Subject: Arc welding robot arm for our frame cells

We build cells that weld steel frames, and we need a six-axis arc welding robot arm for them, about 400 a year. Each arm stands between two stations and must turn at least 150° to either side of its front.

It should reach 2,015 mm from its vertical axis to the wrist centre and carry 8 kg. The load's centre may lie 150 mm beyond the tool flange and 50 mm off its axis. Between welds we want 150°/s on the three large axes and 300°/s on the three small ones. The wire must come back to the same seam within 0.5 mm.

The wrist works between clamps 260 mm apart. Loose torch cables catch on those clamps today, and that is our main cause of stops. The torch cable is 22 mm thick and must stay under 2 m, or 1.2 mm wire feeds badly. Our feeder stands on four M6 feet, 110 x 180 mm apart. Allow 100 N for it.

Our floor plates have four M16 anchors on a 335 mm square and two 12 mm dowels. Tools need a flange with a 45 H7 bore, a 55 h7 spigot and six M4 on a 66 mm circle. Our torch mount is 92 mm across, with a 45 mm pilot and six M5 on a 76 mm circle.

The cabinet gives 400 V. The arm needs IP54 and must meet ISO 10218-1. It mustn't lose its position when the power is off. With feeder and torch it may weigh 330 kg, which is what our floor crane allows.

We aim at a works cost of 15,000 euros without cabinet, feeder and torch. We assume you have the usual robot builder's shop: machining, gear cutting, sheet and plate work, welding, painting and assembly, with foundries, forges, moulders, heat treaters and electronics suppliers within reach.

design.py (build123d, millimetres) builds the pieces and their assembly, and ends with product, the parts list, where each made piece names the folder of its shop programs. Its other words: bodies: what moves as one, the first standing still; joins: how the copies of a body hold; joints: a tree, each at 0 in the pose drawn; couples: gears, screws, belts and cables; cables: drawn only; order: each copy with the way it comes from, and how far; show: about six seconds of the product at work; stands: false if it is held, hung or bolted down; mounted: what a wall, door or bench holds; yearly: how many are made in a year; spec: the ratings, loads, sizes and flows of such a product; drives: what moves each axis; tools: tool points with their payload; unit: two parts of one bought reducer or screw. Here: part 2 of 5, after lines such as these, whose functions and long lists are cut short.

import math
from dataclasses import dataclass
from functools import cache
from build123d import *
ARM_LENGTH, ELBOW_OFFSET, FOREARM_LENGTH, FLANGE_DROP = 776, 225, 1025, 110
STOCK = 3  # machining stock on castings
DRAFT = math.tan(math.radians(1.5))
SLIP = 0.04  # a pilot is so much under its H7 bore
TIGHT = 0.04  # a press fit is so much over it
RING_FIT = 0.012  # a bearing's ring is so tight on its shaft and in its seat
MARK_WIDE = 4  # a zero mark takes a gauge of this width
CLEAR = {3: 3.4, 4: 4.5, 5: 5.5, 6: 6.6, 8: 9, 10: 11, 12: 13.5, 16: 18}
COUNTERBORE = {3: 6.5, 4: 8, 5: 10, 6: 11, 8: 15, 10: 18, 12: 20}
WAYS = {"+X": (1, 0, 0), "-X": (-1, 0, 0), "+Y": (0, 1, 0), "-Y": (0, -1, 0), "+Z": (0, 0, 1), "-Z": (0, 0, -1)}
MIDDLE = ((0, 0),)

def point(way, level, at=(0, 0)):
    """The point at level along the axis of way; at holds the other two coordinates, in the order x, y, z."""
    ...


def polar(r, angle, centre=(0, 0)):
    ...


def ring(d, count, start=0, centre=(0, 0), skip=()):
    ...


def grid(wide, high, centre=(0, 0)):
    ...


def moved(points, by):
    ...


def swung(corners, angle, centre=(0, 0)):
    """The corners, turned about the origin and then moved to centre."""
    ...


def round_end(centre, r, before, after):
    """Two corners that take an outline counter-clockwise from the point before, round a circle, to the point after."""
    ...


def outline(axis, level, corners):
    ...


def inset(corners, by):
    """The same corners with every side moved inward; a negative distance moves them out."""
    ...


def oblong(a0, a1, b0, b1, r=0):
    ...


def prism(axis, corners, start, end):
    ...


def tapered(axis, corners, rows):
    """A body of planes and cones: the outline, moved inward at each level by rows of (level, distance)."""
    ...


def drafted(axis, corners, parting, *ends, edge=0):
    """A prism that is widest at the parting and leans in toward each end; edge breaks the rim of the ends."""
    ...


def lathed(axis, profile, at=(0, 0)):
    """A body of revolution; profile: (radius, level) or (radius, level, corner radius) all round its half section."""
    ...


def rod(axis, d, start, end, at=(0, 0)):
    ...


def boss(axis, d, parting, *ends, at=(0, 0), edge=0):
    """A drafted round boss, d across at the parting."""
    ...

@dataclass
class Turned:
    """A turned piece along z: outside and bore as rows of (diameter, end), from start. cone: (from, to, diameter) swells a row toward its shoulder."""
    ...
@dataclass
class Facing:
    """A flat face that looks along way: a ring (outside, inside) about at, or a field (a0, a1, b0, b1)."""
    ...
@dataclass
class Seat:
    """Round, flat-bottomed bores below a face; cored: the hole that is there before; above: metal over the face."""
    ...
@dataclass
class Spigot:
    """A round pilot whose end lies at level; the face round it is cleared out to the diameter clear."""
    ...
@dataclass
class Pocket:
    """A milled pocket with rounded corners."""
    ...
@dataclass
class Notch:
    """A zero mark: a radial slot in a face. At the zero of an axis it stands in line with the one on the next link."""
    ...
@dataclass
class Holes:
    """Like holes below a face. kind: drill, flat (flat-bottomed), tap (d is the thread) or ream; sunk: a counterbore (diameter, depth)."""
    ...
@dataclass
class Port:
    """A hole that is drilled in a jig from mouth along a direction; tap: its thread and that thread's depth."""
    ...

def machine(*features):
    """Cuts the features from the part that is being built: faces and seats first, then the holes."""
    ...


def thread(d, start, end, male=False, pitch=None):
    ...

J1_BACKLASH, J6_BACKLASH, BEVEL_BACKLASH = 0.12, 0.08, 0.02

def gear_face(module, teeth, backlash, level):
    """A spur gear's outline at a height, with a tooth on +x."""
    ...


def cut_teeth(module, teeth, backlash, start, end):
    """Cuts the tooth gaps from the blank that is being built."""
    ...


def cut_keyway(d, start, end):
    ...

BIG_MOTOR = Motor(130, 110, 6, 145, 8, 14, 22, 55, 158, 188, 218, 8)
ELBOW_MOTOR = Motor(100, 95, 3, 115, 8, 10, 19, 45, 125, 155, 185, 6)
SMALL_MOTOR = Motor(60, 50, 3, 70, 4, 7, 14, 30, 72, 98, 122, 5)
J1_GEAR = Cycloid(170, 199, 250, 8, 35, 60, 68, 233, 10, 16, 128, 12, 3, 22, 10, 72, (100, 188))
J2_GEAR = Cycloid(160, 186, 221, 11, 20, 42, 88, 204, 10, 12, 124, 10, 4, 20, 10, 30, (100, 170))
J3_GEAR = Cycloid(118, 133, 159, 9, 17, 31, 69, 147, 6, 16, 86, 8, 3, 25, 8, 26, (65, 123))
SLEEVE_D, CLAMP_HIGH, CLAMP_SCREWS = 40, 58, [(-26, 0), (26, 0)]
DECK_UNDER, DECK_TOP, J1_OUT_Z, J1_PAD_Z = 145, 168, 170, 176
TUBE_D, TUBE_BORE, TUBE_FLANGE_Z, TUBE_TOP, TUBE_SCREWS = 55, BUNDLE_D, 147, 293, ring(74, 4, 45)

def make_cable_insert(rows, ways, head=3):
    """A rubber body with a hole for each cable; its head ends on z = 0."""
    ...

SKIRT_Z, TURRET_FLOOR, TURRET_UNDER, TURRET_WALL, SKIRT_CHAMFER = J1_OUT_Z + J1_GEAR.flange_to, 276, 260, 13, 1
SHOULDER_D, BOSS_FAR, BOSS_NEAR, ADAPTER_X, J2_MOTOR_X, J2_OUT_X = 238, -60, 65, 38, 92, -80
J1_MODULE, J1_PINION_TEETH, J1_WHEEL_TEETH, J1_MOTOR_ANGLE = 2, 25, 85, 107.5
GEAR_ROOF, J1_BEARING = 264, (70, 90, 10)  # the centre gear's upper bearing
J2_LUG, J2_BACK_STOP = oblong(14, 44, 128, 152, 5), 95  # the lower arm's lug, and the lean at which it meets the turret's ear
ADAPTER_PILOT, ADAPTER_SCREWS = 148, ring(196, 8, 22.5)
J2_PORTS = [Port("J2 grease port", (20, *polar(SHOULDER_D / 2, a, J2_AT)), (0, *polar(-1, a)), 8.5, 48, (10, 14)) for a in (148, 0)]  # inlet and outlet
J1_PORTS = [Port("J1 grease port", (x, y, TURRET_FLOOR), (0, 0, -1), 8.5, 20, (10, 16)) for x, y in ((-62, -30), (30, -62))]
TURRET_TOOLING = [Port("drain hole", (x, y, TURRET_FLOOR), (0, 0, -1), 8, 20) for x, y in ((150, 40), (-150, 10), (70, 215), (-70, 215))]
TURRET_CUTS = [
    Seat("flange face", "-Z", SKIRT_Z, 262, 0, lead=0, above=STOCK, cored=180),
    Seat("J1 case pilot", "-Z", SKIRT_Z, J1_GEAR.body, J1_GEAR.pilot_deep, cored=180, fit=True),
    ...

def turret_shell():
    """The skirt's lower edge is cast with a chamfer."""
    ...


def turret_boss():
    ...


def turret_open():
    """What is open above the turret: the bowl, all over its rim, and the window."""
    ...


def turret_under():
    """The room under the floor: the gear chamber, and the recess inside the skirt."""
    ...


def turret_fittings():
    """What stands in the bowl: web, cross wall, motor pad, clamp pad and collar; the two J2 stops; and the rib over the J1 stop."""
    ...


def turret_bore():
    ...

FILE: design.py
@cache
def turret_casting():
    with BuildPart() as part:
        add([turret_shell(), rod("Z", 256, SKIRT_Z - STOCK, SKIRT_Z)])
        for room in (*turret_open(), turret_under()):
            add(room, mode=Mode.SUBTRACT)
        add([turret_boss(), *turret_fittings()])
        add(turret_bore(), mode=Mode.SUBTRACT)
    return part.part


def make_turret():
    with BuildPart() as part:
        add(turret_casting())
        machine(*TURRET_CUTS, *J1_PORTS, *J2_PORTS, *TURRET_TOOLING)
    return part.part


# A pin that gives, quenched and tempered: it bends in its plain shank, clear of collar and thread relief, to stop the stretched arm at full speed, and is then renewed
STOP_PIN_D = 18
STOP_PIN = Turned(-61, [(STOP_PIN_D, -6), (36, 0), (16.4, 5), (20, 25)], lead=1, cone=(-16, -6, 26))
STOP_PIN_HOLE = Port("tommy bar hole", (0, -STOP_PIN_D / 2, -53), (0, 1, 0), 6, 22)


def make_stop_pin():
    with BuildPart() as part:
        revolve(STOP_PIN.section(), Axis.Z)
        machine(STOP_PIN_HOLE)
    return part.part


J1_PINION = Turned(BIG_MOTOR.shoulder, [(36, 38), (J1_MODULE * (J1_PINION_TEETH + 2), BIG_MOTOR.shaft_long + 0.5)], [(BIG_MOTOR.shaft, BIG_MOTOR.shaft_long + 0.5)])


def make_j1_pinion():
    with BuildPart() as part:
        revolve(J1_PINION.section(), Axis.Z)
        cut_teeth(J1_MODULE, J1_PINION_TEETH, J1_BACKLASH, 37, 60)
        cut_keyway(BIG_MOTOR.shaft, 0, 60)
    return part.part


def make_centre_gear():
    """The hollow input of the J1 reducer, in the reducer's coordinates. It runs in a bearing of the reducer below and in the turret's above."""
    shoulder, top = GEAR_ROOF - J1_OUT_Z, GEAR_ROOF - J1_OUT_Z + J1_BEARING[2]
    rows = [(J1_GEAR.bore - 0.1, 40), (J1_GEAR.bore + 8, 50), (J1_GEAR.bore - 0.1, 80), (J1_BEARING[0] + 5, shoulder), (J1_BEARING[0] + RING_FIT, top)]
    with BuildPart() as part:
        revolve(Turned(30, rows, [(TUBE_D + 4, top)]).section(), Axis.Z)
        extrude(gear_face(J1_MODULE, J1_WHEEL_TEETH, J1_BACKLASH, 77), 14, dir=(0, 0, 1))
        add(rod("Z", TUBE_D + 4, 70, shoulder), mode=Mode.SUBTRACT, clean=False)
    return part.part


# The J2 motor adapter: z runs from its seat in the turret toward the motor
ADAPTER_THICK, ADAPTER_HIGH, J2_HUB_D, J2_INPUT_LONG = 14, J2_MOTOR_X - ADAPTER_X, 35, 102
ADAPTER_BOSS, ADAPTER_SEAT = ADAPTER_THICK + 5, ADAPTER_THICK + 3
ADAPTER_CUTS = [
    Facing("pilot's end", "-Z", -8, (ADAPTER_PILOT + 2 * STOCK, 100)),
    Spigot("pilot", "-Z", -8, ADAPTER_PILOT - SLIP, 8, 226),
    Facing("motor face", "+Z", ADAPTER_HIGH, (-68, 68, -68, 68)),
    Seat("motor pilot", "+Z", ADAPTER_HIGH, BIG_MOTOR.pilot, BIG_MOTOR.pilot_high + 1, cored=36, fit=True),
    Seat("seal seat", "+Z", ADAPTER_HIGH - BIG_MOTOR.pilot_high - 1, 52, 16, cored=36, fit=True),
    Holes("motor screws", "+Z", ADAPTER_HIGH, BIG_MOTOR.holes(), 8, 18, "tap"),
    Holes("adapter screws", "-Z", 0, ADAPTER_SCREWS, CLEAR[8], ADAPTER_BOSS, through=True),
    Holes("spot faces", "+Z", ADAPTER_BOSS, ADAPTER_SCREWS, COUNTERBORE[8], ADAPTER_BOSS - ADAPTER_SEAT, "flat"),
]


def adapter_outside():
    with BuildPart() as part:
        add(boss("Z", 215, 0, -STOCK, ADAPTER_THICK))
        add(boss("Z", ADAPTER_PILOT + 2 * STOCK, 0, -8 - STOCK))
        add(drafted("Z", oblong(-67, 67, -67, 67, 16), 0, ADAPTER_HIGH + STOCK))
        add(drafted("Z", oblong(-72, 72, -72, 72, 30), 0, ADAPTER_HIGH - 14, edge=2))
        add([boss("Z", 18.5, 0, ADAPTER_BOSS, at=p) for p in ADAPTER_SCREWS])
    return part.part


def adapter_room():
    return lathed("Z", [(0, -40), (58, -40), (59, 0), (57, 22, 8), (19.5, 22, 3), (19, ADAPTER_HIGH + 30), (0, ADAPTER_HIGH + 30)])


def make_motor_adapter():
    with BuildPart() as part:
        add(adapter_outside() - adapter_room())
        machine(*ADAPTER_CUTS)
    return part.part


# ---------------------------------------------------------------- lower arm: origin on J2, z toward J3
ARM_PARTING, ARM_WALL, ARM_HUB_BACK = -140, 10, -158
J2_HUB_X, J3_HUB_X, J3_OUT_X = -71, -66, -73
ELBOW_D, J3_AT = 178, (0, ARM_LENGTH)
ARM_ROWS = [(0, 100, -84, -154), (90, 95, -91, -170), (190, 88, -100, -182), (320, 84, -102, -186), (480, 83, -102, -186),
            (600, 82, -102, -186), (665, 81, -100, -182), (720, 80, -89, -170), (ARM_LENGTH, 77, -78, -154)]  # z, half width, inner x, outer x
ARM_CORE_ROWS = [(60, 66, -102, -162), (140, 78, -101, -174), (320, 84, -102, -186), (480, 83, -102, -186), (600, 80, -102, -185), (680, 64, -101, -176), (740, 48, -102, -164)]
ARM_POCKET_FLOOR, ARM_POCKETS = -106, ((172, (0, 0)), (124, J3_AT))
ARM_CLAMPS, CLAMP_PAD_X = (290, 334), -189  # the sleeve is free on both sides of the pair, for the whole ranges of J2 and J3
ARM_LUG, ARM_LUG_X = [(-24, 640, 6), (52, 648, 6), (52, 680, 6), (-24, 672, 6)], -58
STOP_HOLES = [(-8, 658), (34, 662)]
ARM_EARTH_X, ARM_EARTH_AT = -185, (0, 392)
ARM_PAD, ARM_BLANKS = oblong(-85, -68, 124, 146, 3), [(26, 537), (60, 528), (-50, 182), (-29, 220)]
J2_BOLTS = Holes("J2 output screws", "-X", ARM_POCKET_FLOOR, J2_GEAR.output_holes(), CLEAR[10], J2_HUB_X - ARM_POCKET_FLOOR + STOCK, through=True, sunk=(COUNTERBORE[10], 2))
J3_BOLTS = Holes("J3 output screws", "-X", ARM_POCKET_FLOOR, J3_GEAR.output_holes(J3_AT), CLEAR[8], J3_HUB_X - ARM_POCKET_FLOOR + STOCK, through=True, sunk=(COUNTERBORE[8], 3))
ARM_SPARES = [Port("spare thread", (-99.5 if z < 300 else -101, y, z), (-1, 0, 0), 6.8, 20, (8, 17)) for y, z in ARM_BLANKS]
ARM_VENTS = [Port("fixture hole", (-187, y, z), (1, 0, 0), 8, 23) for y, z in ARM_BLANKS]
ARM_CUTS = [
    Seat("shoulder hub", "+X", J2_HUB_X, SHOULDER_D + 1, 0, lead=0, above=STOCK + 1, cored=150),
    Seat("J2 pilot", "+X", J2_HUB_X, J2_GEAR.output, J2_HUB_X - J2_OUT_X, fit=True, above=STOCK + 1),
    Seat("elbow hub", "+X", J3_HUB_X, ELBOW_D + 1, 0, [J3_AT], lead=0, above=STOCK + 1, cored=108),
    Seat("J3 pilot", "+X", J3_HUB_X, J3_GEAR.output, J3_HUB_X - J3_OUT_X, [J3_AT], fit=True, above=STOCK + 1),
    Pocket("stop block pad", "+X", ARM_LUG_X, inset(ARM_LUG, -3), 0, STOCK),
    Holes("J2 dowel", "+X", J2_OUT_X, J2_GEAR.dowel_at(), J2_GEAR.dowel, J2_GEAR.dowel - 0.5, "ream"),
    Holes("J3 dowel", "+X", J3_OUT_X, J3_GEAR.dowel_at(J3_AT), J3_GEAR.dowel, J3_GEAR.dowel - 0.5, "ream"),
    Holes("stop block screws", "+X", ARM_LUG_X, STOP_HOLES, 6, 13, "tap"),
    Notch("J2 zero mark", "+X", J2_HUB_X, (112, 122), 0, 5),
    Notch("J3 zero mark", "+X", J3_HUB_X, (82, 92), 0, 5, J3_AT),
    J2_BOLTS, J3_BOLTS,
    Seat("earth pad", "-X", ARM_EARTH_X, 40, 0, [ARM_EARTH_AT], lead=0, above=STOCK),
    Holes("earth screw", "-X", ARM_EARTH_X, [ARM_EARTH_AT], 5, ARM_WALL, "tap", True),
    *(Pocket("clamp pad", "-X", CLAMP_PAD_X, oblong(-43, 43, z - 21, z + 21, 9), 0, STOCK) for z in ARM_CLAMPS),
    Holes("clamp screws", "-X", CLAMP_PAD_X, [(y, z) for z in ARM_CLAMPS for y, _ in CLAMP_SCREWS], 6, 26, "tap", True),
]


def arm_beam(rows, wall=0):
    sections = []
    for z, half, inner, outer in rows:
        half, inner, outer, r = half - wall, inner - wall, outer + wall, 15 - 0.8 * wall
        side = [(inner, half - 2.5, r), (ARM_PARTING, half), (outer, half - 2.5, min(r, 0.7 * (ARM_PARTING - outer)))]
        sections.append(outline("Z", z, side + [(c[0], -c[1], *c[2:]) for c in side[::-1]]))
    return Solid.make_loft(sections)


@cache
def arm_outside():
    with BuildPart() as part:
        add(arm_beam(ARM_ROWS))
        add([boss("X", SHOULDER_D, ARM_PARTING, J2_HUB_X + STOCK, ARM_HUB_BACK, edge=2.5), boss("X", ELBOW_D, ARM_PARTING, J3_HUB_X + STOCK, ARM_HUB_BACK, at=J3_AT, edge=2.5),
             drafted("X", ARM_LUG, -108, ARM_LUG_X + STOCK), drafted("X", J2_LUG, -104, J2_HUB_X - 2), drafted("X", ARM_PAD, -108, -87),
             *(boss("X", 18, -108, -101, at=p) for p in ARM_BLANKS[:2]),
             *(drafted("X", oblong(-40, 40, z - 18, z + 18, 9), -168, CLAMP_PAD_X - STOCK) for z in ARM_CLAMPS)])
    return part.part


@cache
def arm_room():
    with BuildPart() as part:
        add(arm_beam(ARM_CORE_ROWS, ARM_WALL))
        add([boss("X", d, ARM_PARTING, ARM_POCKET_FLOOR, -225, at=at, edge=6) for d, at in ARM_POCKETS])
    return part.part


@cache
def arm_casting():
    return arm_outside() - arm_room()


def make_lower_arm():
    with BuildPart() as part:
        add(arm_casting())
        machine(*ARM_CUTS, *ARM_SPARES, *ARM_VENTS)
    return part.part


STOP_THICK = 12  # the elbow's two lugs meet this block 8 degrees past the lower end of J3's range, and 5 past the upper
STOP_BOLTS = Holes("screws", "+Z", STOP_THICK, STOP_HOLES, CLEAR[6], STOP_THICK, through=True, sunk=(COUNTERBORE[6], 6.5))


def stop_block_face():
    return Face(outline("Z", 0, ARM_LUG))


def make_stop_block():
    with BuildPart() as part:
        extrude(stop_block_face(), STOP_THICK, dir=(0, 0, 1))
        machine(STOP_BOLTS)
    return part.part


# Channels of sheet: the web lies on z = 0, along y, and the lips are bent up from it
@dataclass
class Channel:
    thick: float
    wide: float
    lip: float
    start: float
    end: float
    holes: list

    def section(self):
        t, half = self.thick, self.wide / 2
        side = [(half, 0, 2.5 * t), (half, self.lip), (half - t, self.lip), (half - t, t, 1.5 * t)]
        return Face(outline("Y", self.start, side + [(-c[0], *c[1:]) for c in side[::-1]]))


GUARD = Channel(3, 134, 20, 85, 462, [(CLEAR[6], [(x, z) for z in ARM_CLAMPS for x, _ in CLAMP_SCREWS])])
GUARD_X = CLAMP_PAD_X - CLAMP_HIGH - GUARD.thick
GUARD_TAPS = [Holes("tie screws", way, side * GUARD.wide / 2, [(GUARD.start + 14, 13.5), (GUARD.end - 14, 13.5)], 5, GUARD.thick, "tap", True) for way, side in (("+X", 1), ("-X", -1))]


def make_cable_guard():
    with BuildPart() as part:
        extrude(GUARD.section(), GUARD.end - GUARD.start, dir=(0, 1, 0))
        machine(*(Holes("screws", "-Z", 0, at, d, GUARD.thick, through=True) for d, at in GUARD.holes), *GUARD_TAPS)
    return part.part


# ---------------------------------------------------------------- elbow housing: origin on J3, the forearm toward -y
J4_AT = (0, ELBOW_OFFSET)
ELBOW_FAR, ELBOW_NEAR, ELBOW_FIELD, J3_MOTOR_X, J3_HUB_D, J3_INPUT_LONG = -42, 55, 42, 57, 30, 77
BARREL_MOUTH, BELT_FRONT, BELT_FLOOR, BELT_FACE, BELT_COVER_END = -273, -86, -70, -25, 50
BELT_PITCH, PULLEY_TEETH, J4_PULLEY_TEETH = 5, 24, 40  # HTD 5M
J4_MOTOR_AT = (115.7, ELBOW_OFFSET - 16)  # belt 395-5M
J4_OUT_Y, J4_BACK_Y, J4_WALL_Y = -278, -222, -208
J4_BEARING, J4_CASE_SCREWS = (65, 85, 10), ring(106, 12, 0)
STRUT = [*round_end((0, 0), ELBOW_D / 2, (-256, 136), (112, 96)), (112, 96, 20), (112, 130, 10), (-40, 130, 8), (-40, 200), (-256, 200), (-256, 136, 12)]
STRUT_FIELD = [(-8, -104, 74), (-205, 103, 12), (-140, 130, 12), (-60, 112, 12), (130, 112), (130, -60), (60, -60)]
STRUT_ROOM = [(-88, -20, 12), (-240, 132, 6), (-200, 185), (-100, 185), (-100, 118, 10), (88, 112, 8), (78, 70, 6), (-25, 96, 30), (-76, 52, 30)]
BOX_SHAPE, BOX_PAD_X, BOX_END_X, BOX_PARTING = [(-194, 256, 16), (-194, 166, 16), (-154, 122, 14), (-90, 122, 12), (-90, 256, 16)], -90, -230, -200
BOX_SCREWS = grid(70, 46, (-141, 203))
BOX_WAY = oblong(-165, -117, 146, 232, 12)
GLAND_AT, GLAND_X = (-88, 80), 46
GLAND_SCREWS = ring(58, 3, 30, GLAND_AT)
SHELF_TOP, SHELF_SCREWS = 127, grid(44, 32, (0, 80))
TOP_PADS, PAD_TOP = (-140, -56), ELBOW_OFFSET + 114
J3_UP_STOP = 103
J3_LUGS = [oblong(-130, -86, 24, 50, 5), swung(oblong(ARM_LUG[1][0], 76, -123, -97, 5), J3_UP_STOP)]  # down and up
MOTOR_PLATE = [(52, -7, 6), (52, 7, 6), (32, 31, 6), (-32, 31, 6), (-52, 24, 6), (-52, -24, 6), (-32, -31, 6), (32, -31, 6)]
J4_PLATE = [(52, -7, 6), (52, 7, 6), (39, 37, 6), (-39, 37, 6), (-52, 24, 6), (-52, -24, 6), (-39, -37, 6), (39, -37, 6)]  # it shuts the motor's window wherever it is slid
PLATE_SLOTS, PLATE_SLIDE = [(43, 0), (-43, 17), (-43, -17)], 3  # a plate's screws, from the motor's axis, and its travel each way
BELT_SCREWS = [*(polar(79, a, J4_AT) for a in (75, 135, 195, 255)), *(polar(53, a, J4_MOTOR_AT) for a in (60, -70))]  # the first four stand between the driver ways


def plate_seat(plate, centre):
    return [(a + math.copysign(PLATE_SLIDE, a) + centre[0], b + centre[1], r) for a, b, r in inset(plate, -0.5)]


def belt_shape(by=0):
    """The corners round barrel and motor lobe, in x and z."""
    (x, z), big, small = J4_MOTOR_AT, 88, 62
    heading, spread = math.degrees(math.atan2(z - J4_AT[1], x)), math.degrees(math.acos((big - small) / math.dist(J4_AT, J4_MOTOR_AT)))
    arcs = [(J4_MOTOR_AT, small, heading - spread, spread), (J4_AT, big, heading + spread, 180 - spread)]
    return inset([(*polar(r / math.cos(math.radians(half / 2)), start + half * k, centre), r) for centre, r, start, half in arcs for k in (0.5, 1.5)], by)


ELBOW_PORTS = [Port("J3 grease port", (14, 0, -ELBOW_D / 2 - 3), (0, 0, 1), 5, 34, (6, 12)), Port("ear", (80, -216, ELBOW_OFFSET + 42), (0, 1, 0), 9, 16),
               Port("J3 grease outlet", (14, *polar(ELBOW_D / 2, -40)), (0, *polar(-1, -40)), 6.8, 34, (8, 13))]
ELBOW_FIXTURE_HOLES = [Port("fixture hole", (ELBOW_FAR, *GLAND_AT), (1, 0, 0), 6.8, 13, (8, 12)), Port("fixture hole", (ELBOW_FAR, 72, 58), (1, 0, 0), 8.5, 90)]  # the first is plugged
BARREL_FIXTURE = ring(106, 4, 45, J4_AT)  # through both walls; the J4 gear's case covers them
BARREL_FIXTURE_HOLES = [Port("fixture hole", (x, BELT_FLOOR + STOCK, z), (0, -1, 0), 6.6, 24) for x, z in BARREL_FIXTURE]
BARREL_PORT = Port("spare thread", (79, -211, ELBOW_OFFSET), (-1, 0, 0), 5, 13, (6, 10))
ELBOW_TAPS = [Holes("plate screws", "+Y", BELT_FLOOR, moved(PLATE_SLOTS, J4_MOTOR_AT), 4, 10, "tap"),
              Holes("spare threads", "-Y", BELT_FRONT, [polar(56, a, J4_MOTOR_AT) for a in (52, -8, -68)], 5, 8, "tap")]
ELBOW_CUTS = [
    Seat("J3 flange face", "-X", ELBOW_FAR, 163, 0, lead=0, above=STOCK, cored=125),
    Seat("J3 case pilot", "-X", ELBOW_FAR, J3_GEAR.body, J3_GEAR.pilot_deep, cored=125, fit=True),
    Seat("J3 datum bore", "-X", 28, 38, 12, cored=32, fit=True, lead=0),  # cut with the reducer's pilot; the motor's side is set true to it
    Holes("J3 case screws", "-X", ELBOW_FAR, J3_GEAR.case_holes(), 6, 19, "tap"),
    Notch("J3 zero mark", "-X", ELBOW_FAR, (84, 95), 0, 8),
    Pocket("box pad", "-X", BOX_PAD_X, inset(BOX_SHAPE, -1), 0, STOCK),
    Holes("box screws", "-X", BOX_PAD_X, BOX_SCREWS, 5, 13, "tap"),
    Pocket("J3 motor pad", "+X", J3_MOTOR_X, oblong(-55, 55, -55, 55, 11), 0, STOCK),
    Seat("J3 motor pilot", "+X", J3_MOTOR_X, ELBOW_MOTOR.pilot, ELBOW_MOTOR.pilot_high + 1, cored=32, fit=True),
    Seat("J3 seal seat", "+X", J3_MOTOR_X - ELBOW_MOTOR.pilot_high - 1, 47, 14, cored=32, fit=True),
    Holes("J3 motor screws", "+X", J3_MOTOR_X, ELBOW_MOTOR.holes(), 8, 18, "tap"),
    Seat("gland pad", "+X", GLAND_X, 74, 0, [GLAND_AT], lead=0, above=STOCK, cored=40),
    Holes("gland screws", "+X", GLAND_X, GLAND_SCREWS, 4, 12, "tap", True),
    Facing("barrel mouth", "-Y", BARREL_MOUTH, (170, 130), J4_AT, 6),
    Seat("J4 ring room", "-Y", BARREL_MOUTH, 145, 26, [J4_AT], cored=136),
    Seat("J4 case pilot", "-Y", BARREL_MOUTH + 26, 118, J4_BACK_Y - BARREL_MOUTH - 26, [J4_AT], cored=110, fit=True),
    Holes("J4 case screws", "-Y", J4_BACK_Y, moved(J4_CASE_SCREWS, J4_AT), CLEAR[5], J4_WALL_Y - J4_BACK_Y + 2, through=True),
    Holes("fixture holes", "-Y", J4_BACK_Y, BARREL_FIXTURE, CLEAR[5], J4_WALL_Y - J4_BACK_Y + 2, through=True),
    Notch("J4 zero mark", "-Y", BARREL_MOUTH, (78, 86), 180, 4, J4_AT),
    Facing("cover face", "+Y", BELT_FACE, (-90, 180, ELBOW_OFFSET - 90, ELBOW_OFFSET + 90), stock=STOCK),
    Pocket("motor plate seat", "+Y", BELT_FLOOR, plate_seat(J4_PLATE, J4_MOTOR_AT), 0, STOCK),
    Seat("input bearing face", "+Y", BELT_FLOOR, 92, 0, [J4_AT], cored=77, lead=0, above=STOCK),
    Seat("input bearing seat", "+Y", BELT_FLOOR, J4_BEARING[1] - 2 * RING_FIT, 18, [J4_AT], cored=77, fit=True, above=STOCK),
    Holes("driver ways", "+Y", BELT_FLOOR, moved(J4_CASE_SCREWS, J4_AT), 12.5, BELT_FLOOR - J4_WALL_Y, "flat", above=STOCK),
    Holes("cover screws", "+Y", BELT_FACE, BELT_SCREWS, 5, 13, "tap"),
    Pocket("feeder shelf", "+Z", SHELF_TOP, oblong(-56, 66, 46, 124, 11), 0, 5),
    Holes("rear bracket screws", "+Z", SHELF_TOP, SHELF_SCREWS[:2], 8, 15, "tap"),
    Holes("front bracket screws", "+Z", SHELF_TOP, SHELF_SCREWS[2:], 8, 15, "tap", True),
    *(Facing("equipment pad", "+Z", PAD_TOP, (-56, 56, y - 14, y + 14), stock=5) for y in TOP_PADS),
    Holes("equipment threads", "+Z", PAD_TOP, [(x, y) for y in TOP_PADS for x in (-36, 36)], 8, 16, "tap"),
]


def elbow_strut():
    """The leaning slab from the J3 boss up to the barrel, with well rounded edges."""
    rows = [(ELBOW_FAR, 7), (ELBOW_FAR + 4, 3), (ELBOW_FAR + 14, 0.8), (0, 0), (ELBOW_NEAR - 16, 1.1), (ELBOW_NEAR - 5, 3.5), (ELBOW_NEAR, 8)]
    return tapered("X", STRUT, rows)


@cache
def elbow_outside():
    z = ELBOW_OFFSET
    with BuildPart() as part:
        add(elbow_strut())
        add(drafted("X", STRUT_FIELD, ELBOW_NEAR + 1, ELBOW_FIELD), mode=Mode.SUBTRACT)
        add([lathed("Y", [(0, BARREL_MOUTH - 6), (82, BARREL_MOUTH - 4), (83, -228, 10), (76, -205, 20), (76, -110, 10), (84, BELT_FRONT + 2), (0, BELT_FRONT + 2)], J4_AT),
             prism("Y", belt_shape(), BELT_FRONT, BELT_FACE + STOCK), rod("Y", 100, BELT_FRONT - 8, BELT_FRONT + 1, J4_MOTOR_AT),
             boss("X", 161, -20, ELBOW_FAR - STOCK), drafted("X", oblong(-54, 54, -54, 54, 11), 30, J3_MOTOR_X + STOCK), boss("X", 72, 30, GLAND_X + STOCK, at=GLAND_AT),
             drafted("X", inset(BOX_SHAPE, -1.5), 0, BOX_PAD_X - STOCK), *(drafted("X", lug, -20, -60) for lug in J3_LUGS),
             drafted("X", oblong(-20, 24, -ELBOW_D / 2 - 3, -70, 3), 0, -22, 30), drafted("X", oblong(-216, -202, z + 29, z + 55, 4), 0, 92, edge=3),
             *(drafted("X", oblong(y - 13, y + 13, z + 40, PAD_TOP + 4, 3), 0, -54, 54) for y in TOP_PADS)])
    return part.part


@cache
def elbow_room():
    """Barrel, belt chamber, strut and the cable ways, which are one core."""
    with BuildPart() as part:
        add(prism("Y", belt_shape(6), BELT_FLOOR + STOCK, BELT_FACE + 30))
        add([rod("Y", 15, BELT_FLOOR, BELT_FACE + STOCK, p) for p in BELT_SCREWS], mode=Mode.SUBTRACT)
        add([lathed("Y", [(0, BARREL_MOUTH - 40), (68, BARREL_MOUTH - 40), (68, BARREL_MOUTH + 23), (55, BARREL_MOUTH + 23), (55, J4_BACK_Y - STOCK), (40, J4_BACK_Y - STOCK),
                          (40, J4_WALL_Y + 2), (67, J4_WALL_Y + 2, 6), (67, BELT_FRONT, 6), (38.5, BELT_FRONT), (38.5, BELT_FLOOR + 5), (0, BELT_FLOOR + 5)], J4_AT),
             prism("Y", oblong(J4_MOTOR_AT[0] - 34, J4_MOTOR_AT[0] + 34, J4_MOTOR_AT[1] - 33, J4_MOTOR_AT[1] + 33, 5), BELT_FRONT - 30, BELT_FLOOR + 5),
             prism("X", STRUT_ROOM, ELBOW_FAR + 8, ELBOW_FIELD - 8) - rod("Y", 164, BARREL_MOUTH, J4_WALL_Y + 10, J4_AT),
             prism("X", BOX_WAY, BOX_PAD_X - 35, -20), rod("X", 42, 20, GLAND_X + 30, GLAND_AT)])
    return part.part


def elbow_bore():
    end = ELBOW_FAR + J3_GEAR.long - J3_GEAR.flange_to
    return lathed("X", [(0, ELBOW_FAR - 40), (62.5, ELBOW_FAR - 40), (62.5, end - STOCK), (58, end - STOCK), (58, 28, 8), (17, 28, 3), (17, J3_MOTOR_X + 30), (0, J3_MOTOR_X + 30)])


@cache
def elbow_casting():
    return elbow_outside() - elbow_room() - elbow_bore()


def make_elbow_housing():
    with BuildPart() as part:
        add(elbow_casting())
        machine(*ELBOW_CUTS, *ELBOW_PORTS, BARREL_PORT, *ELBOW_TAPS, *ELBOW_FIXTURE_HOLES, *BARREL_FIXTURE_HOLES)
    return part.part


COVER_WALL, GROMMET_HOLE, TORCH_CABLE_D, SENSOR_LEAD_D = 5, 48, 22, 5
LINER_D, LEAD_RADIUS = 28.5, 17.1  # the torch cable slides in a corrugated liner NW 23, and the leads lie round that
LINER_WAYS = [(LINER_D, (0, 0)), (SENSOR_LEAD_D, (LEAD_RADIUS + 1, 0))]
BELT_COVER_CUTS = [
    Facing("joint face", "-Y", BELT_FACE, (-92, 182, ELBOW_OFFSET - 92, ELBOW_OFFSET + 92)),
    Holes("cover screws", "+Y", BELT_COVER_END, BELT_SCREWS, CLEAR[5], BELT_COVER_END - BELT_FACE - 30, sunk=(COUNTERBORE[5], BELT_COVER_END - BELT_FACE - 40)),
    Holes("cover screws", "-Y", BELT_FACE, BELT_SCREWS, CLEAR[5], 34),
    Seat("grommet hole", "+Y", BELT_COVER_END, GROMMET_HOLE, COVER_WALL + 1, [J4_AT], lead=0),
]


def belt_cover_outside():
    with BuildPart() as part:
        add(drafted("Y", belt_shape(-2), BELT_FACE - STOCK, BELT_FACE + 14, edge=2))
        add(drafted("Y", belt_shape(-0.5), BELT_FACE, BELT_COVER_END, edge=3))
    return part.part


def belt_cover_room():
    with BuildPart() as part:
        add(drafted("Y", belt_shape(COVER_WALL), BELT_FACE - STOCK, BELT_COVER_END - COVER_WALL, edge=3))
        add([boss("Y", 19, BELT_COVER_END, BELT_FACE - STOCK - 1, at=p) for p in BELT_SCREWS], mode=Mode.SUBTRACT)
    return part.part


def make_belt_cover():
    with BuildPart() as part:
        add(belt_cover_outside() - belt_cover_room())
        machine(*BELT_COVER_CUTS)
    return part.part


def make_grommet(hole, wall, ways):
    """For a hole in a wall that runs from z = 0 inward."""
    return make_cable_insert([(hole + 6, 0), (hole + 0.2, wall), (hole + 1.6, wall + 2)], ways)


BOX_WALL, BOX_FLOOR_X, OUTLET_AT, OUTLET_Z = 5, BOX_PAD_X - 10, (BOX_PARTING, -122), 100
LID_SCREWS = [(-185, 247), (-185, 169), (-99, 131), (-99, 247)]
BOX_BOLTS = Holes("box screws", "-X", BOX_FLOOR_X, BOX_SCREWS, CLEAR[5], BOX_PAD_X - BOX_FLOOR_X, through=True)
BOX_OUTLET, BOX_WAYS = Port("feeder outlet", (-146, -91, 215), (0, -1, 0), 25, 10), [(8, (0, -4.5)), (6, (0, 5.5))]  # control lead and gas hose
BOX_CUTS = [
    Facing("foot", "+X", BOX_PAD_X, (-195, -89, 121, 257)),
    Holes("box screws", "+X", BOX_PAD_X, BOX_SCREWS, CLEAR[5], BOX_PAD_X - BOX_FLOOR_X, through=True),
    Facing("lid face", "-X", BOX_END_X, (-195, -89, 96, 257)),
    Holes("lid screws", "-X", BOX_END_X, LID_SCREWS, 4, 10, "tap"),
]


def box_outside():
    with BuildPart() as part:
        add(drafted("X", BOX_SHAPE, BOX_PARTING, BOX_PAD_X + STOCK, BOX_END_X - STOCK))
        add(lathed("Z", [(0, OUTLET_Z - 1), (26, OUTLET_Z, 3), (28, 135), (0, 135)], OUTLET_AT))
    return part.part


def box_room():
    with BuildPart() as part:
        add(drafted("X", inset(BOX_SHAPE, BOX_WALL), BOX_PARTING, BOX_FLOOR_X, BOX_END_X - 30))
        add([lathed("X", [(0, BOX_END_X - STOCK), (6.5, BOX_END_X - STOCK), (6.5, BOX_END_X + 20), (0, BOX_END_X + 26)], p) for p in LID_SCREWS], mode=Mode.SUBTRACT)
        add([prism("X", BOX_WAY, BOX_FLOOR_X - 1, BOX_PAD_X + 25), rod("Z", SLEEVE_D + 2, OUTLET_Z - 25, 140, OUTLET_AT)])
    return part.part


def make_junction_box():
    with BuildPart() as part:
        add(box_outside() - box_room())
        machine(*BOX_CUTS, BOX_OUTLET)
    return part.part


def make_sleeve_cuff():
    with BuildPart() as part:
        revolve(Turned(OUTLET_Z - 3.5, [(SLEEVE_D + 8, OUTLET_Z - 0.5), (SLEEVE_D + 2.4, OUTLET_Z + 18)], [(SLEEVE_D, OUTLET_Z + 18)], 0).section(), Axis.Z)
    return part.part


def plate_face(corners, *holes):
    """A flat piece: its outline, and (diameter, places) for each size of hole."""
    with BuildSketch() as sketch:
        add(Face(outline("Z", 0, corners)))
        for d, places in holes:
            with Locations(*places):
                Circle(d / 2, mode=Mode.SUBTRACT)
    return sketch.face()


LID_THICK = 3


BLOCK_Y, BLOCK_Z, BLOCK_FACE = (-168, -108), (152, 232), -188

BLOCK_TAPS = Holes("screws", "-X", BOX_END_X, [(sum(BLOCK_Y) / 2, z) for z in (BLOCK_Z[0] + 12, BLOCK_Z[1] - 12)], 4, 10, "tap")


def box_lid_face():
    return plate_face(inset(BOX_SHAPE, 1), (CLEAR[4], LID_SCREWS + BLOCK_TAPS.at))


def make_connector_block():
    """Joins the arm's harness to the leads of the upper four motors, and to the feeder's lead and gas hose."""
    with BuildPart() as part:
        add(prism("X", oblong(*BLOCK_Y, *BLOCK_Z, 4), BOX_END_X, BLOCK_FACE))
        machine(BLOCK_TAPS)
    return part.part


def make_box_lid():
    with BuildPart() as part:
        extrude(box_lid_face(), LID_THICK, dir=(0, 0, 1))
    return part.part


GLAND_THICK, GLAND_HOLE, GLAND_WAYS = 3, 38, [(11, (-6, -7)), (7, (10, -4)), (5, (5, 10)), (5, (-9, 9))]


def gland_plate_face():
    with BuildSketch() as sketch:
        Circle(35)
        Circle(GLAND_HOLE / 2, mode=Mode.SUBTRACT)
        with Locations(*moved(GLAND_SCREWS, (-GLAND_AT[0], -GLAND_AT[1]))):
            Circle(CLEAR[4] / 2, mode=Mode.SUBTRACT)
    return sketch.face()


def make_gland_plate():
    with BuildPart() as part:
        extrude(gland_plate_face(), GLAND_THICK, dir=(0, 0, 1))
    return part.part


# ---------------------------------------------------------------- belt drives of J4, J5 and J6
MOTOR_PLATE_THICK, BELT_WIDE, BELT_BACK, BELT_FROM = 4, 9, 1.7, 20.5
GROOVE_D, GROOVE_DEEP, GROOVE_TIP = 3.2, 2.2, 0.45  # HTD 5M; the tips are rounded for the roots of the belt's teeth


def pulley_d(teeth):
    return round(teeth * BELT_PITCH / math.pi - 1.14, 2)


def motor_plate_face(corners):
    with BuildSketch() as sketch:
        add(Face(outline("Z", 0, corners)))
        Circle(SMALL_MOTOR.pilot / 2 + 0.15, mode=Mode.SUBTRACT)
        with Locations(*PLATE_SLOTS):
            SlotCenterToCenter(2 * PLATE_SLIDE, CLEAR[4], mode=Mode.SUBTRACT)
    return sketch.face()


MOTOR_PLATE_TAPS = Holes("motor screws", "+Z", MOTOR_PLATE_THICK, SMALL_MOTOR.holes(), 4, MOTOR_PLATE_THICK, "tap", True)


def make_motor_plate(corners):
    with BuildPart() as part:
        extrude(motor_plate_face(corners), MOTOR_PLATE_THICK, dir=(0, 0, 1))
        machine(MOTOR_PLATE_TAPS)
    return part.part


def groove_flank(teeth):
    """Half of the groove that lies on x: the corners of its floor and its tip, each with its radius."""
    r, half = pulley_d(teeth) / 2, GROOVE_D / 2
    return [(r - GROOVE_DEEP, half, half), (math.sqrt(r ** 2 - (half + GROOVE_TIP / 2) ** 2), half, GROOVE_TIP)]


def cut_grooves(teeth, start, end):
    floor, tip = groove_flank(teeth)
    flank = [floor, tip, *((tip[0] + out, tip[1] + 1.5 * GROOVE_TIP, 0) for out in (0, 2))]
    groove = prism("Z", [*((x, -y, r) for x, y, r in flank), *flank[::-1]], start, end)
    add([Rot(0, 0, 360 * k / teeth) * groove for k in range(teeth)], mode=Mode.SUBTRACT, clean=False)


PULLEY_FLANGE, PULLEY_TEETH_FROM, PULLEY_END = 42, 18, SMALL_MOTOR.shaft_long + 0.5
PULLEY = Turned(SMALL_MOTOR.shoulder, [(22, PULLEY_TEETH_FROM - 2), (PULLEY_FLANGE, PULLEY_TEETH_FROM), (pulley_d(PULLEY_TEETH), PULLEY_END)], [(SMALL_MOTOR.shaft, PULLEY_END)], 0.3)
INPUT_PULLEY = Turned(16.5, [(18, 18.5), (PULLEY_FLANGE, BELT_FROM - 0.5), PULLEY.outside[-1]], PULLEY.bore, 0.3)  # its short hub clamps the bearing of a wrist gear's input
WASHER_THICK = 1.5


def make_pulley(shape):
    with BuildPart() as part:
        revolve(shape.section(), Axis.Z)
        cut_grooves(PULLEY_TEETH, shape.outside[-2][1], PULLEY_END + 1)
        cut_keyway(SMALL_MOTOR.shaft, 0, PULLEY_END + 1)
    return part.part


def pulley_flange_face():
    with BuildSketch() as sketch:
        Circle(PULLEY_FLANGE / 2)
        Circle(CLEAR[5] / 2, mode=Mode.SUBTRACT)
    return sketch.face()


def make_pulley_flange():
    with BuildPart() as part:
        extrude(pulley_flange_face(), WASHER_THICK, dir=(0, 0, 1))
    return part.part


def make_belt(axis, level, one, other):
    """A closed belt on two pulleys, each (centre, teeth)."""
    def loop(more):
        (a, ra), (b, rb) = ((centre, pulley_d(teeth) / 2 + more) for centre, teeth in (one, other))
        heading, spread = math.degrees(math.atan2(b[1] - a[1], b[0] - a[0])), math.degrees(math.acos((ra - rb) / math.dist(a, b)))
        far, near = ([point("+" + axis, level, polar(r, heading + t, c)) for t in turns] for c, r, turns in ((b, rb, (-spread, 0, spread)), (a, ra, (spread, 180, -spread))))
        return Wire([Edge.make_three_point_arc(*far), Edge.make_line(far[2], near[0]), Edge.make_three_point_arc(*near), Edge.make_line(near[2], far[0])])

    with BuildPart() as part:
        extrude(Face(loop(BELT_BACK), [loop(0.02)]), BELT_WIDE, dir=WAYS["+" + axis])
    return part.part


# ---------------------------------------------------------------- J4: hollow strain wave gear, size 32, and its tubes; z runs back from the output face
J4_RING_D, J4_RING_THICK, J4_LONG, J4_BORE, J4_HUB_D, J4_HUB_END = 142, 22, J4_BACK_Y - J4_OUT_Y, 46, 72, 62
J4_OUT_SCREWS, J4_HUB_SCREWS = ring(132, 12, 15), ring(60, 4, 45)
J4_CASE_TAPS = Holes("case", "+Z", J4_LONG, J4_CASE_SCREWS, 5, 14, "tap")
J4_HUB_BOLTS = Holes("hub", "-Z", 5, J4_HUB_SCREWS, CLEAR[4], J4_HUB_END - 5, through=True, sunk=(COUNTERBORE[4], J4_HUB_END - 17))


def make_j4_output():
    with BuildPart() as part:
        revolve(Turned(0, [(J4_RING_D - SLIP, J4_RING_THICK)], [(70, 3.9), (118.1, J4_RING_THICK)]).section(), Axis.Z)
        machine(Holes("output", "+Z", J4_RING_THICK, J4_OUT_SCREWS, CLEAR[5], J4_RING_THICK, through=True))
    return part.part


def make_j4_case():
    with BuildPart() as part:
        revolve(Turned(4, [(118 - SLIP, J4_LONG)], [(J4_HUB_D + 0.1, 28), (86.1, 48), (J4_HUB_D + 0.1, J4_LONG)]).section(), Axis.Z)
        machine(J4_CASE_TAPS)
    return part.part


def make_j4_generator():
    with BuildPart() as part:
        revolve(Turned(5, [(J4_HUB_D, 28.05), (86, 47.95), (J4_HUB_D, J4_HUB_END)], [(J4_BORE, J4_HUB_END - 3), (52, J4_HUB_END)]).section(), Axis.Z)
        machine(J4_HUB_BOLTS)
    return part.part


J4_BEARING_Z = BELT_FLOOR - 12 - J4_OUT_Y
J4_TEETH_FROM, INPUT_TUBE_END = BELT_FLOOR + PULLEY_TEETH_FROM - J4_OUT_Y, BELT_FLOOR + PULLEY_END - J4_OUT_Y
INPUT_TUBE = Turned(J4_HUB_END - 2.5, [(52 - SLIP, J4_HUB_END), (J4_HUB_D, J4_HUB_END + 16), (54, J4_BEARING_Z - 6), (69, J4_BEARING_Z), (J4_BEARING[0] + RING_FIT, J4_BEARING_Z + 11),
                                       (64, J4_TEETH_FROM), (pulley_d(J4_PULLEY_TEETH), INPUT_TUBE_END)], [(J4_BORE, INPUT_TUBE_END)])
INPUT_TUBE_TAPS = Holes("hub screws", "-Z", J4_HUB_END, J4_HUB_SCREWS, 4, 10, "tap")


def make_input_tube():
    with BuildPart() as part:
        revolve(INPUT_TUBE.section(), Axis.Z)
        cut_grooves(J4_PULLEY_TEETH, J4_TEETH_FROM, INPUT_TUBE_END + 1)
        machine(INPUT_TUBE_TAPS)
    return part.part


# Of steel tube 44 x 2: 50 N at its mouth bends it by 0.02, of the 1 mm that the input tube leaves it
GUIDE_D, GUIDE_BORE, GUIDE_SEAT, GUIDE_DEEP, GUIDE_TOP = 44, 40, 43, 18, INPUT_TUBE_END + 8
GUIDE_TUBE = Turned(-GUIDE_DEEP, [(GUIDE_SEAT + TIGHT, 1), (GUIDE_D, GUIDE_TOP)], [(GUIDE_BORE, GUIDE_TOP)], 0.3)


def make_guide_tube():
    with BuildPart() as part:
        revolve(GUIDE_TUBE.section(), Axis.Z)
    return part.part


# ---------------------------------------------------------------- wire feeder, in the forearm's coordinates
FEEDER_X, FEEDER_Y, FEEDER_Z, FEEDER_WALL = (-45, 140), (185, 420), (-70, 114), 3
BRACKET_THICK, BRACKET_TOP = 5, SHELF_TOP + 5 - ELBOW_OFFSET
FEEDER_FEET = grid(110, 180, (sum(FEEDER_X) / 2, sum(FEEDER_Y) / 2))
FOOT_LONG, TORCH_PLUG_LONG = FEEDER_Z[0] - BRACKET_TOP, 66
BRACKET = [(-40, 52, 6), (60, 52, 6), (138, 170, 20), (138, 448, 8), (-40, 448, 8)]


def feeder_bracket_face():
    with BuildSketch() as sketch:
        add(plate_face(BRACKET, (CLEAR[8], SHELF_SCREWS), (CLEAR[6], FEEDER_FEET)))
        with Locations((sum(FEEDER_X) / 2, sum(FEEDER_Y) / 2)):
            RectangleRounded(60, 150, 20, mode=Mode.SUBTRACT)
    return sketch.face()


def make_feeder_bracket():
    with BuildPart() as part:
        extrude(feeder_bracket_face(), BRACKET_THICK, dir=(0, 0, 1))
    return part.part


FOOT_TAP = Holes("thread", "-Z", 0, MIDDLE, 6, 12, "tap")
FEEDER_TAPS = Holes("feet", "-Z", FEEDER_Z[0], FEEDER_FEET, 6, 10, "tap", True)


def make_insulator():
    with BuildPart() as part:
        with BuildSketch():
            RegularPolygon(12, 6, major_radius=False)
        extrude(amount=FOOT_LONG)
        add(rod("Z", 6, FOOT_LONG, FOOT_LONG + 8))
        machine(FOOT_TAP)
    return part.part


VALVE_AT, WIRE_WAY = (112, FEEDER_Z[1] - 26), 2  # the 1.2 mm wire runs straight along the J4 axis, from the inlet through both pairs of rolls into the torch plug
FEEDER_CASE_TAPS = Holes("case screws", "-Y", FEEDER_Y[0], [(107, -26), (107, -49)], 6, 12, "tap", True)
FEEDER_CURRENT_AT, FEEDER_PLUG_AT = (250, -20), (215, 40)
FEEDER_THREADS = [thread(30, (0, FEEDER_Y[0], 0), (0, FEEDER_Y[0] + 12, 0), pitch=1.5), thread(12, point("+Y", FEEDER_Y[0], VALVE_AT), point("+Y", FEEDER_Y[0] + 12, VALVE_AT), pitch=1)]


def make_feeder():
    """The louvred case, with the drive plate, its gear motor and four rolls inside."""
    (x0, x1), (y0, y1), (z0, z1), t = FEEDER_X, FEEDER_Y, FEEDER_Z, FEEDER_WALL
    louvres, middle = [(y, z1 - 46 - 22 * k) for y in (y0 + 74, y0 + 168) for k in range(4)], ((y0 + y1) / 2, 0)
    with BuildPart() as part:
        add(prism("X", oblong(y0, y1, z0, z1, 12), x0, x1))
        chamfer(part.faces().filter_by(Axis.X).edges(), 3)
        add(prism("X", oblong(y0 + 12, y1 - t, z0 + 10, z1 - t, 9), x0 + t, x1 - t), mode=Mode.SUBTRACT)
        add([prism("Y", [(x1 - 1, z + 8), (x1 + 6, z - 3), (x1 + 4, z - 4), (x1 - 1, z + 4)], y - 38, y + 38) for y, z in louvres])
        add([prism("X", oblong(y - 37, y + 37, z - 6, z + 2), x1 - 4, x1 + 0.1) for y, z in louvres], mode=Mode.SUBTRACT)
        add([prism("X", oblong(y0 + 11, y1 - 2, -46, 56, 3), 16, 26), rod("X", 64, 26, 125, middle), *(rod("X", 38, -6, 16, p) for p in grid(52, 39.2, middle)),
             rod("Y", 20, y1 - 4, y1 + 22), rod("X", 31, x0 + 1, x0 - 24, FEEDER_CURRENT_AT), rod("X", 24, x0 + 1, x0 - 24, FEEDER_PLUG_AT)])  # wire inlet, current socket, control plug
        add([prism("Y", oblong(-4, 17, -4, 4), *span) for span in ((y0 + 14, middle[0] - 40), (middle[0] - 12, middle[0] + 12), (middle[0] + 40, y1 - 2))])  # wire guides
        add([rod("Y", 30, y0 - 1, y0 + 13), rod("Y", 12, y0 - 1, y0 + 13, VALVE_AT), *(rod("Y", WIRE_WAY, *span) for span in ((y0, middle[0] - 38), (middle[0] - 14, middle[0] + 14), (middle[0] + 38, y1 + 22)))],
            mode=Mode.SUBTRACT)
        machine(FEEDER_TAPS, FEEDER_CASE_TAPS)
    return part.part


def make_gas_valve():
    """In the feeder's coordinates, on its front."""
    y0, (x, z) = FEEDER_Y[0], VALVE_AT
    with BuildPart() as part:
        add([prism("Y", oblong(x - 16, x + 18, z - 22, z + 24, 4), y0 - 26, y0), rod("Y", 12, y0, y0 + 10, VALVE_AT), rod("X", 20, 22, x - 16, (y0 - 14, z + 8)),
             rod("X", 26, 62, 82, (y0 - 14, z + 8)), rod("Z", 22, z + 4, z + 34, (36, y0 - 14))])
    return part.part


def make_torch_plug():
    """The torch cable's central connector, with its nut."""
    with BuildPart() as part:
        revolve(Turned(-10, [(30, 0), (52, 8), (42, 34), (48, 56), (34, TORCH_PLUG_LONG)], lead=1).section(), Axis.Z)
        add(rod("Z", WIRE_WAY, -10, TORCH_PLUG_LONG), mode=Mode.SUBTRACT)
    return part.part


# ---------------------------------------------------------------- forearm tube: origin where J4 passes over J3
ROOT_FRONT, ROOT_BACK = 355, 395  # the fork's root, from the wrist centre
TUBE_FRONT, TUBE_RIM, TUBE_HALF, TUBE_ROOT_D = ROOT_BACK - FOREARM_LENGTH, J4_OUT_Y + 3, 62, 149
TUBE_SECTION = [(0, -59), (30, -58, 10), (TUBE_HALF + STOCK, -23, 4), (TUBE_HALF + STOCK, 50, 4), (30, 63, 14), (0, 64)]
SIDE_COVER, SIDE_THICK = [(-586, -21, 22), (-301, -21, 14), (-301, 49, 34), (-586, 49, 8)], 4
SIDE_SCREWS = [(y, z) for y in (-568, -478, -378) for z in (-13, 41)] + [(-311, 8)]
SIDE_WINDOW = oblong(-558, -330, -4, 32, 12)
ROOT_SCREWS, ROOT_PILOT, ROOT_BORE = ring(92, 8, skip=(2,)), 68, 50
ROOT_DOWEL, LEAD_WAY, LEAD_WAY_D = [polar(56, 202.5)], [(0, 51)], 16
LEAD_PLUG_X, LEAD_PLUG_Y, LEAD_PLUG_Z, LEAD_PLUG_SCREWS = 5 - TUBE_HALF, (-520, -480), (1, 27), [(-568, 6), (-568, 22)]  # behind the far cover
FOREARM_CUTS = [
    Facing("rear rim", "+Y", TUBE_RIM, (154, 100), stock=6),
    Seat("J4 pilot", "+Y", TUBE_RIM, J4_RING_D, TUBE_RIM - J4_OUT_Y, cored=34, fit=True, above=6),
    Seat("guide tube seat", "+Y", J4_OUT_Y, GUIDE_SEAT, GUIDE_DEEP, cored=34, fit=True),
    Seat("cable way", "+Y", J4_OUT_Y - GUIDE_DEEP, GUIDE_BORE + 0.5, 7, cored=34, lead=0),
    Holes("J4 output screws", "+Y", J4_OUT_Y, J4_OUT_SCREWS, 5, 14.5, "tap"),
    Notch("J4 zero mark", "+Y", TUBE_RIM, (74.5, 79), 180, 4),
    Facing("pilot's end", "-Y", TUBE_FRONT - 4, (140, 30)),
    Spigot("fork pilot", "-Y", TUBE_FRONT - 4, ROOT_PILOT - SLIP, 4, 142),
    Holes("fork screws", "-Y", TUBE_FRONT, ROOT_SCREWS, 8, 18, "tap"),
    Holes("fork dowel", "-Y", TUBE_FRONT, ROOT_DOWEL, 6, 8, "ream"),
    Holes("lead way", "-Y", TUBE_FRONT, LEAD_WAY, LEAD_WAY_D, 42),
    *(Pocket("cover seat", way, sign * TUBE_HALF, inset(SIDE_COVER, -3), 0, 15) for way, sign in (("+X", 1), ("-X", -1))),
    *(Holes("cover screws", way, sign * TUBE_HALF, SIDE_SCREWS, 4, 8, "tap") for way, sign in (("+X", 1), ("-X", -1))),
    Pocket("lead plug seat", "-X", -TUBE_HALF, oblong(-577, -550, LEAD_PLUG_Z[0] - 2, LEAD_PLUG_Z[1] + 2, 5), TUBE_HALF + LEAD_PLUG_X),
    Holes("lead plug screws", "-X", LEAD_PLUG_X, LEAD_PLUG_SCREWS, 4, 9, "tap", True, above=TUBE_HALF + LEAD_PLUG_X),
]
FOREARM_PORTS = [Port("drain", (0, -510, -59), (0, 0, 1), 10.3, 13, (12, 12)), Port("spare thread", (56, -442, -32), (-1, 0, 1), 6.8, 15, (8, 14))]  # both are plugged


@cache
def forearm_outside():
    section = TUBE_SECTION + [(-c[0], *c[1:]) for c in TUBE_SECTION[-2:0:-1]]
    with BuildPart() as part:
        add(prism("Y", section, TUBE_FRONT + 28, -296))
        add([lathed("Y", [(0, -420), (55, -420), (62, -345, 120), (72, -298, 8), (TUBE_ROOT_D / 2, -295), (TUBE_ROOT_D / 2, TUBE_RIM + 4), (0, TUBE_RIM + 6)]),
             lathed("Y", [(0, TUBE_FRONT - 4 - STOCK), (66, TUBE_FRONT - 5), (66, TUBE_FRONT + 30, 6), (56, TUBE_FRONT + 42), (0, TUBE_FRONT + 42)])])
    return part.part


@cache
def forearm_room():
    section = [(0, -52), (27, -51, 8), (48, -28, 4), (48, 44, 4), (27, 56, 8), (0, 57)]
    with BuildPart() as part:
        add(prism("Y", section + [(-c[0], *c[1:]) for c in section[-2:0:-1]], TUBE_FRONT + 38, J4_OUT_Y - GUIDE_DEEP - 6))
        add([rod("Y", ROOT_BORE, TUBE_FRONT - 40, TUBE_FRONT + 40), rod("Y", 34, -320, TUBE_RIM + 40), prism("X", SIDE_WINDOW, -95, 95)])
    return part.part


def make_forearm_tube():
    with BuildPart() as part:
        add(forearm_outside() - forearm_room())
        machine(*FOREARM_CUTS, *FOREARM_PORTS)
    return part.part


def make_lead_plug():
    """Holds the ends of the four leads that twist with J4, and takes the plugs of the J5 and J6 motors."""
    with BuildPart() as part:
        add(prism("X", oblong(*LEAD_PLUG_Y, *LEAD_PLUG_Z, 3), LEAD_PLUG_X - 1, LEAD_PLUG_X + 30))
        add(prism("X", oblong(-575, LEAD_PLUG_Y[1], *LEAD_PLUG_Z, 3), LEAD_PLUG_X - 2, LEAD_PLUG_X))
        machine(Holes("screws", "+X", LEAD_PLUG_X, LEAD_PLUG_SCREWS, CLEAR[4], 2, through=True))
    return part.part


def side_cover_face():
    return plate_face(SIDE_COVER, (CLEAR[4], SIDE_SCREWS))


def make_side_cover():
    with BuildPart() as part:
        extrude(side_cover_face(), SIDE_THICK, dir=(0, 0, 1))
    return part.part


# ---------------------------------------------------------------- fork: origin at the wrist centre, the root toward +y
CHEEK_IN, GEAR_SEAT, MOTOR_SEAT, CHEEK_FACE, COVER_SEAT, COVER_TOP, FORK_COVER_WALL = 78, 84, 73, 97, 107, 114, 4
J5_MOTOR_AT, J6_MOTOR_AT = (320.5, 78), (245.5, 78)  # belts 780-5M and 635-5M
CHEEKS = {-1: (54, J5_MOTOR_AT), 1: (47, J6_MOTOR_AT)}  # side: the tip's radius, and its motor
SKIRT = [(20, -50), (205, -38, 200), (388, -58, 6), (388, 30), (20, 30)]
MOTOR_ROOM = oblong(208, 376, 45, 114, 6)
WRIST_GEARS = {-1: (92, 76, 84, 8), 1: (72, 52, 63, 6)}  # side: flange, pilot, screw circle, screws


def cheek_shape(side):
    """The joint face of one cheek, in y and z."""
    top, under = (205, 121, 150), (210, 4, 120)
    return [top, *round_end((0, 0), CHEEKS[side][0], top, under), under, (386, 4, 6), (386, 121, 26)]


def cheek_screws(side):
    """Six places, 7.5 inside the rim."""
    rim = outline("Z", 0, inset(cheek_shape(side), 7.5))
    near = [(58, 75), (170, 110), (386, 120), (386, 4), (170, -10), (66, -40)]
    return [(round(p.X, 1), round(p.Y, 1)) for p in (rim.closest_points(Vertex(y, z, 0))[0] for y, z in near)]


def wrist_gear_screws(side):
    _, _, circle, count = WRIST_GEARS[side]
    return ring(circle, count, 180 / count)


def cheek_cuts(side):
    way, (flange, pilot, _, _), (y, z) = "+X" if side > 0 else "-X", WRIST_GEARS[side], CHEEKS[side][1]
    return [Facing("joint face", way, side * CHEEK_FACE, (-58, 390, -58, 125)),
            Seat("gear flange seat", way, side * GEAR_SEAT, flange + 2, 0, lead=0, above=STOCK, cored=pilot - 8),
            Seat("gear pilot", way, side * GEAR_SEAT, pilot, GEAR_SEAT - CHEEK_IN + 1, cored=pilot - 8, fit=True),
            Holes("gear screws", way, side * GEAR_SEAT, wrist_gear_screws(side), 4, GEAR_SEAT - CHEEK_IN, "tap", True),
            Pocket("motor plate seat", way, side * MOTOR_SEAT, plate_seat(MOTOR_PLATE, (y, z)), 0, STOCK),
            *(Holes("plate screw", way, side * MOTOR_SEAT, [p], 4, 9, "tap", p[0] > MOTOR_ROOM[0][0]) for p in moved(PLATE_SLOTS, (y, z))),
            Holes("cover screws", way, side * CHEEK_FACE, cheek_screws(side), 4, 11, "tap")]


ROOT_BOLTS = Holes("root screws", "+Y", ROOT_BACK, ROOT_SCREWS, CLEAR[8], ROOT_BACK - ROOT_FRONT, through=True)
ROOT_SEAT_Y = ROOT_FRONT + 9
FORK_CUTS = [*cheek_cuts(1), *cheek_cuts(-1),
             Facing("root face", "+Y", ROOT_BACK, (166, 40), stock=6),
             Seat("tube pilot", "+Y", ROOT_BACK, ROOT_PILOT, 5, cored=ROOT_BORE - 2, fit=True),
             ROOT_BOLTS,
             Holes("dowel", "+Y", ROOT_BACK, ROOT_DOWEL, 6.05, 9),
             Holes("lead way", "+Y", ROOT_BACK, LEAD_WAY, LEAD_WAY_D, 22)]
FORK_PORTS = [Port("spare thread", (x, 376, -math.sqrt(80 ** 2 - x ** 2)), (0, 0, 1), 5, 15, (6, 11)) for x in (-10, 10)]
FORK_MARK = Port("J5 zero mark", (-CHEEK_IN - 4, 0, -CHEEKS[-1][0] - 0.5), (0, 0, 1), MARK_WIDE, 3)
FIXTURE_HOLES = [(190, 22), (330, 22)]  # plugged after milling
FORK_TOOLING = [Port("fixture hole", (side * (MOTOR_SEAT + STOCK), *at), (-side, 0, 0), 6.8, 18, (8, 15)) for side in CHEEKS for at in FIXTURE_HOLES]


def fork_root():
    return lathed("Y", [(0, 190), (67, 190), (80, ROOT_FRONT), (80, ROOT_BACK + 4), (0, ROOT_BACK + 6)])


@cache
def fork_outside():
    with BuildPart() as part:
        add([drafted("X", inset(cheek_shape(side), -CHEEK_FACE * DRAFT), 0, side * (CHEEK_FACE + STOCK)) for side in CHEEKS])
        add([drafted("X", SKIRT, 0, -88, edge=5), fork_root()])
    return part.part


@cache
def fork_gap():
    """The open way between the cheeks: under the motors' roof, and over the scoop that joins the deep cheek to the root."""
    half = [(CHEEK_IN, -90), (CHEEK_IN, 125, 30), (65, 165, 30), (65, ROOT_FRONT, 11)]
    with BuildPart() as part:
        add(prism("Z", half + [(-c[0], *c[1:]) for c in half[::-1]], -110, 150))
        add(prism("X", [(196, 160), (196, 39.5, 14), (400, 39.5), (400, 160)], -90, 90), mode=Mode.SUBTRACT)
        scoop = prism("Z", [(26, ROOT_FRONT + 1), (-10, 300, 80), (-74, 195), (-90, 195), (-90, ROOT_FRONT + 1)], -95, 0) & fork_root()
        add(scoop - lathed("Y", [(0, 180), (60, 180), (68, 330, 30), (55, ROOT_FRONT + 2), (0, ROOT_FRONT + 2)]), mode=Mode.SUBTRACT)
        add([prism("Z", oblong(60, 80.5, 186, ROOT_FRONT), -100, 0), rod("Y", ROOT_BORE, 340, ROOT_BACK + 40), *(rod("Y", 16, 340, ROOT_SEAT_Y, p) for p in ROOT_SCREWS)])
    return part.part


def cheek_room(side):
    """The belt's pocket, with the bosses of the cover's screws standing in it."""
    (y, z), pilot, top = CHEEKS[side][1], WRIST_GEARS[side][1], side * (CHEEK_FACE + 30)
    with BuildPart() as part:
        add(prism("X", inset(cheek_shape(side), 6), side * (MOTOR_SEAT + STOCK), top))
        add([prism("Z", [(0, -70), (side * (GEAR_SEAT + STOCK), -70), (side * (GEAR_SEAT + STOCK), 130), (side * MOTOR_SEAT, 176), (0, 176)], -70, 130),
             *(rod("X", 13, 0, side * (CHEEK_FACE + STOCK), p) for p in cheek_screws(side))], mode=Mode.SUBTRACT)
        add([rod("X", pilot - 8, side * (CHEEK_IN - 1), top), prism("X", oblong(y - 35, y + 35, z - 32, z + 32, 5), side * 60, top)])
    return part.part


def motor_room():
    return prism("X", MOTOR_ROOM, -64, 64)


@cache
def fork_casting():
    with BuildPart() as part:
        add(fork_outside())
        for room in (fork_gap(), motor_room(), cheek_room(1), cheek_room(-1)):
            add(room, mode=Mode.SUBTRACT)
    return part.part


def make_fork():
    with BuildPart() as part:
        add(fork_casting())
        machine(*FORK_CUTS, *FORK_PORTS, FORK_MARK, *FORK_TOOLING)
    return part.part


def fork_cover_cuts(side):
    out, inward = ("+X", "-X")[::side]
    return [Facing("joint face", inward, side * CHEEK_FACE, (-58, 390, -58, 125)),
            Holes("screws", inward, side * CHEEK_FACE, cheek_screws(side), CLEAR[4], COVER_SEAT - CHEEK_FACE + 1),
            Holes("counterbores", out, side * COVER_TOP, cheek_screws(side), COUNTERBORE[4], COVER_TOP - COVER_SEAT, "flat")]


def fork_cover_outside(side):
    return drafted("X", cheek_shape(side), side * (CHEEK_FACE - STOCK), side * COVER_TOP, edge=2)
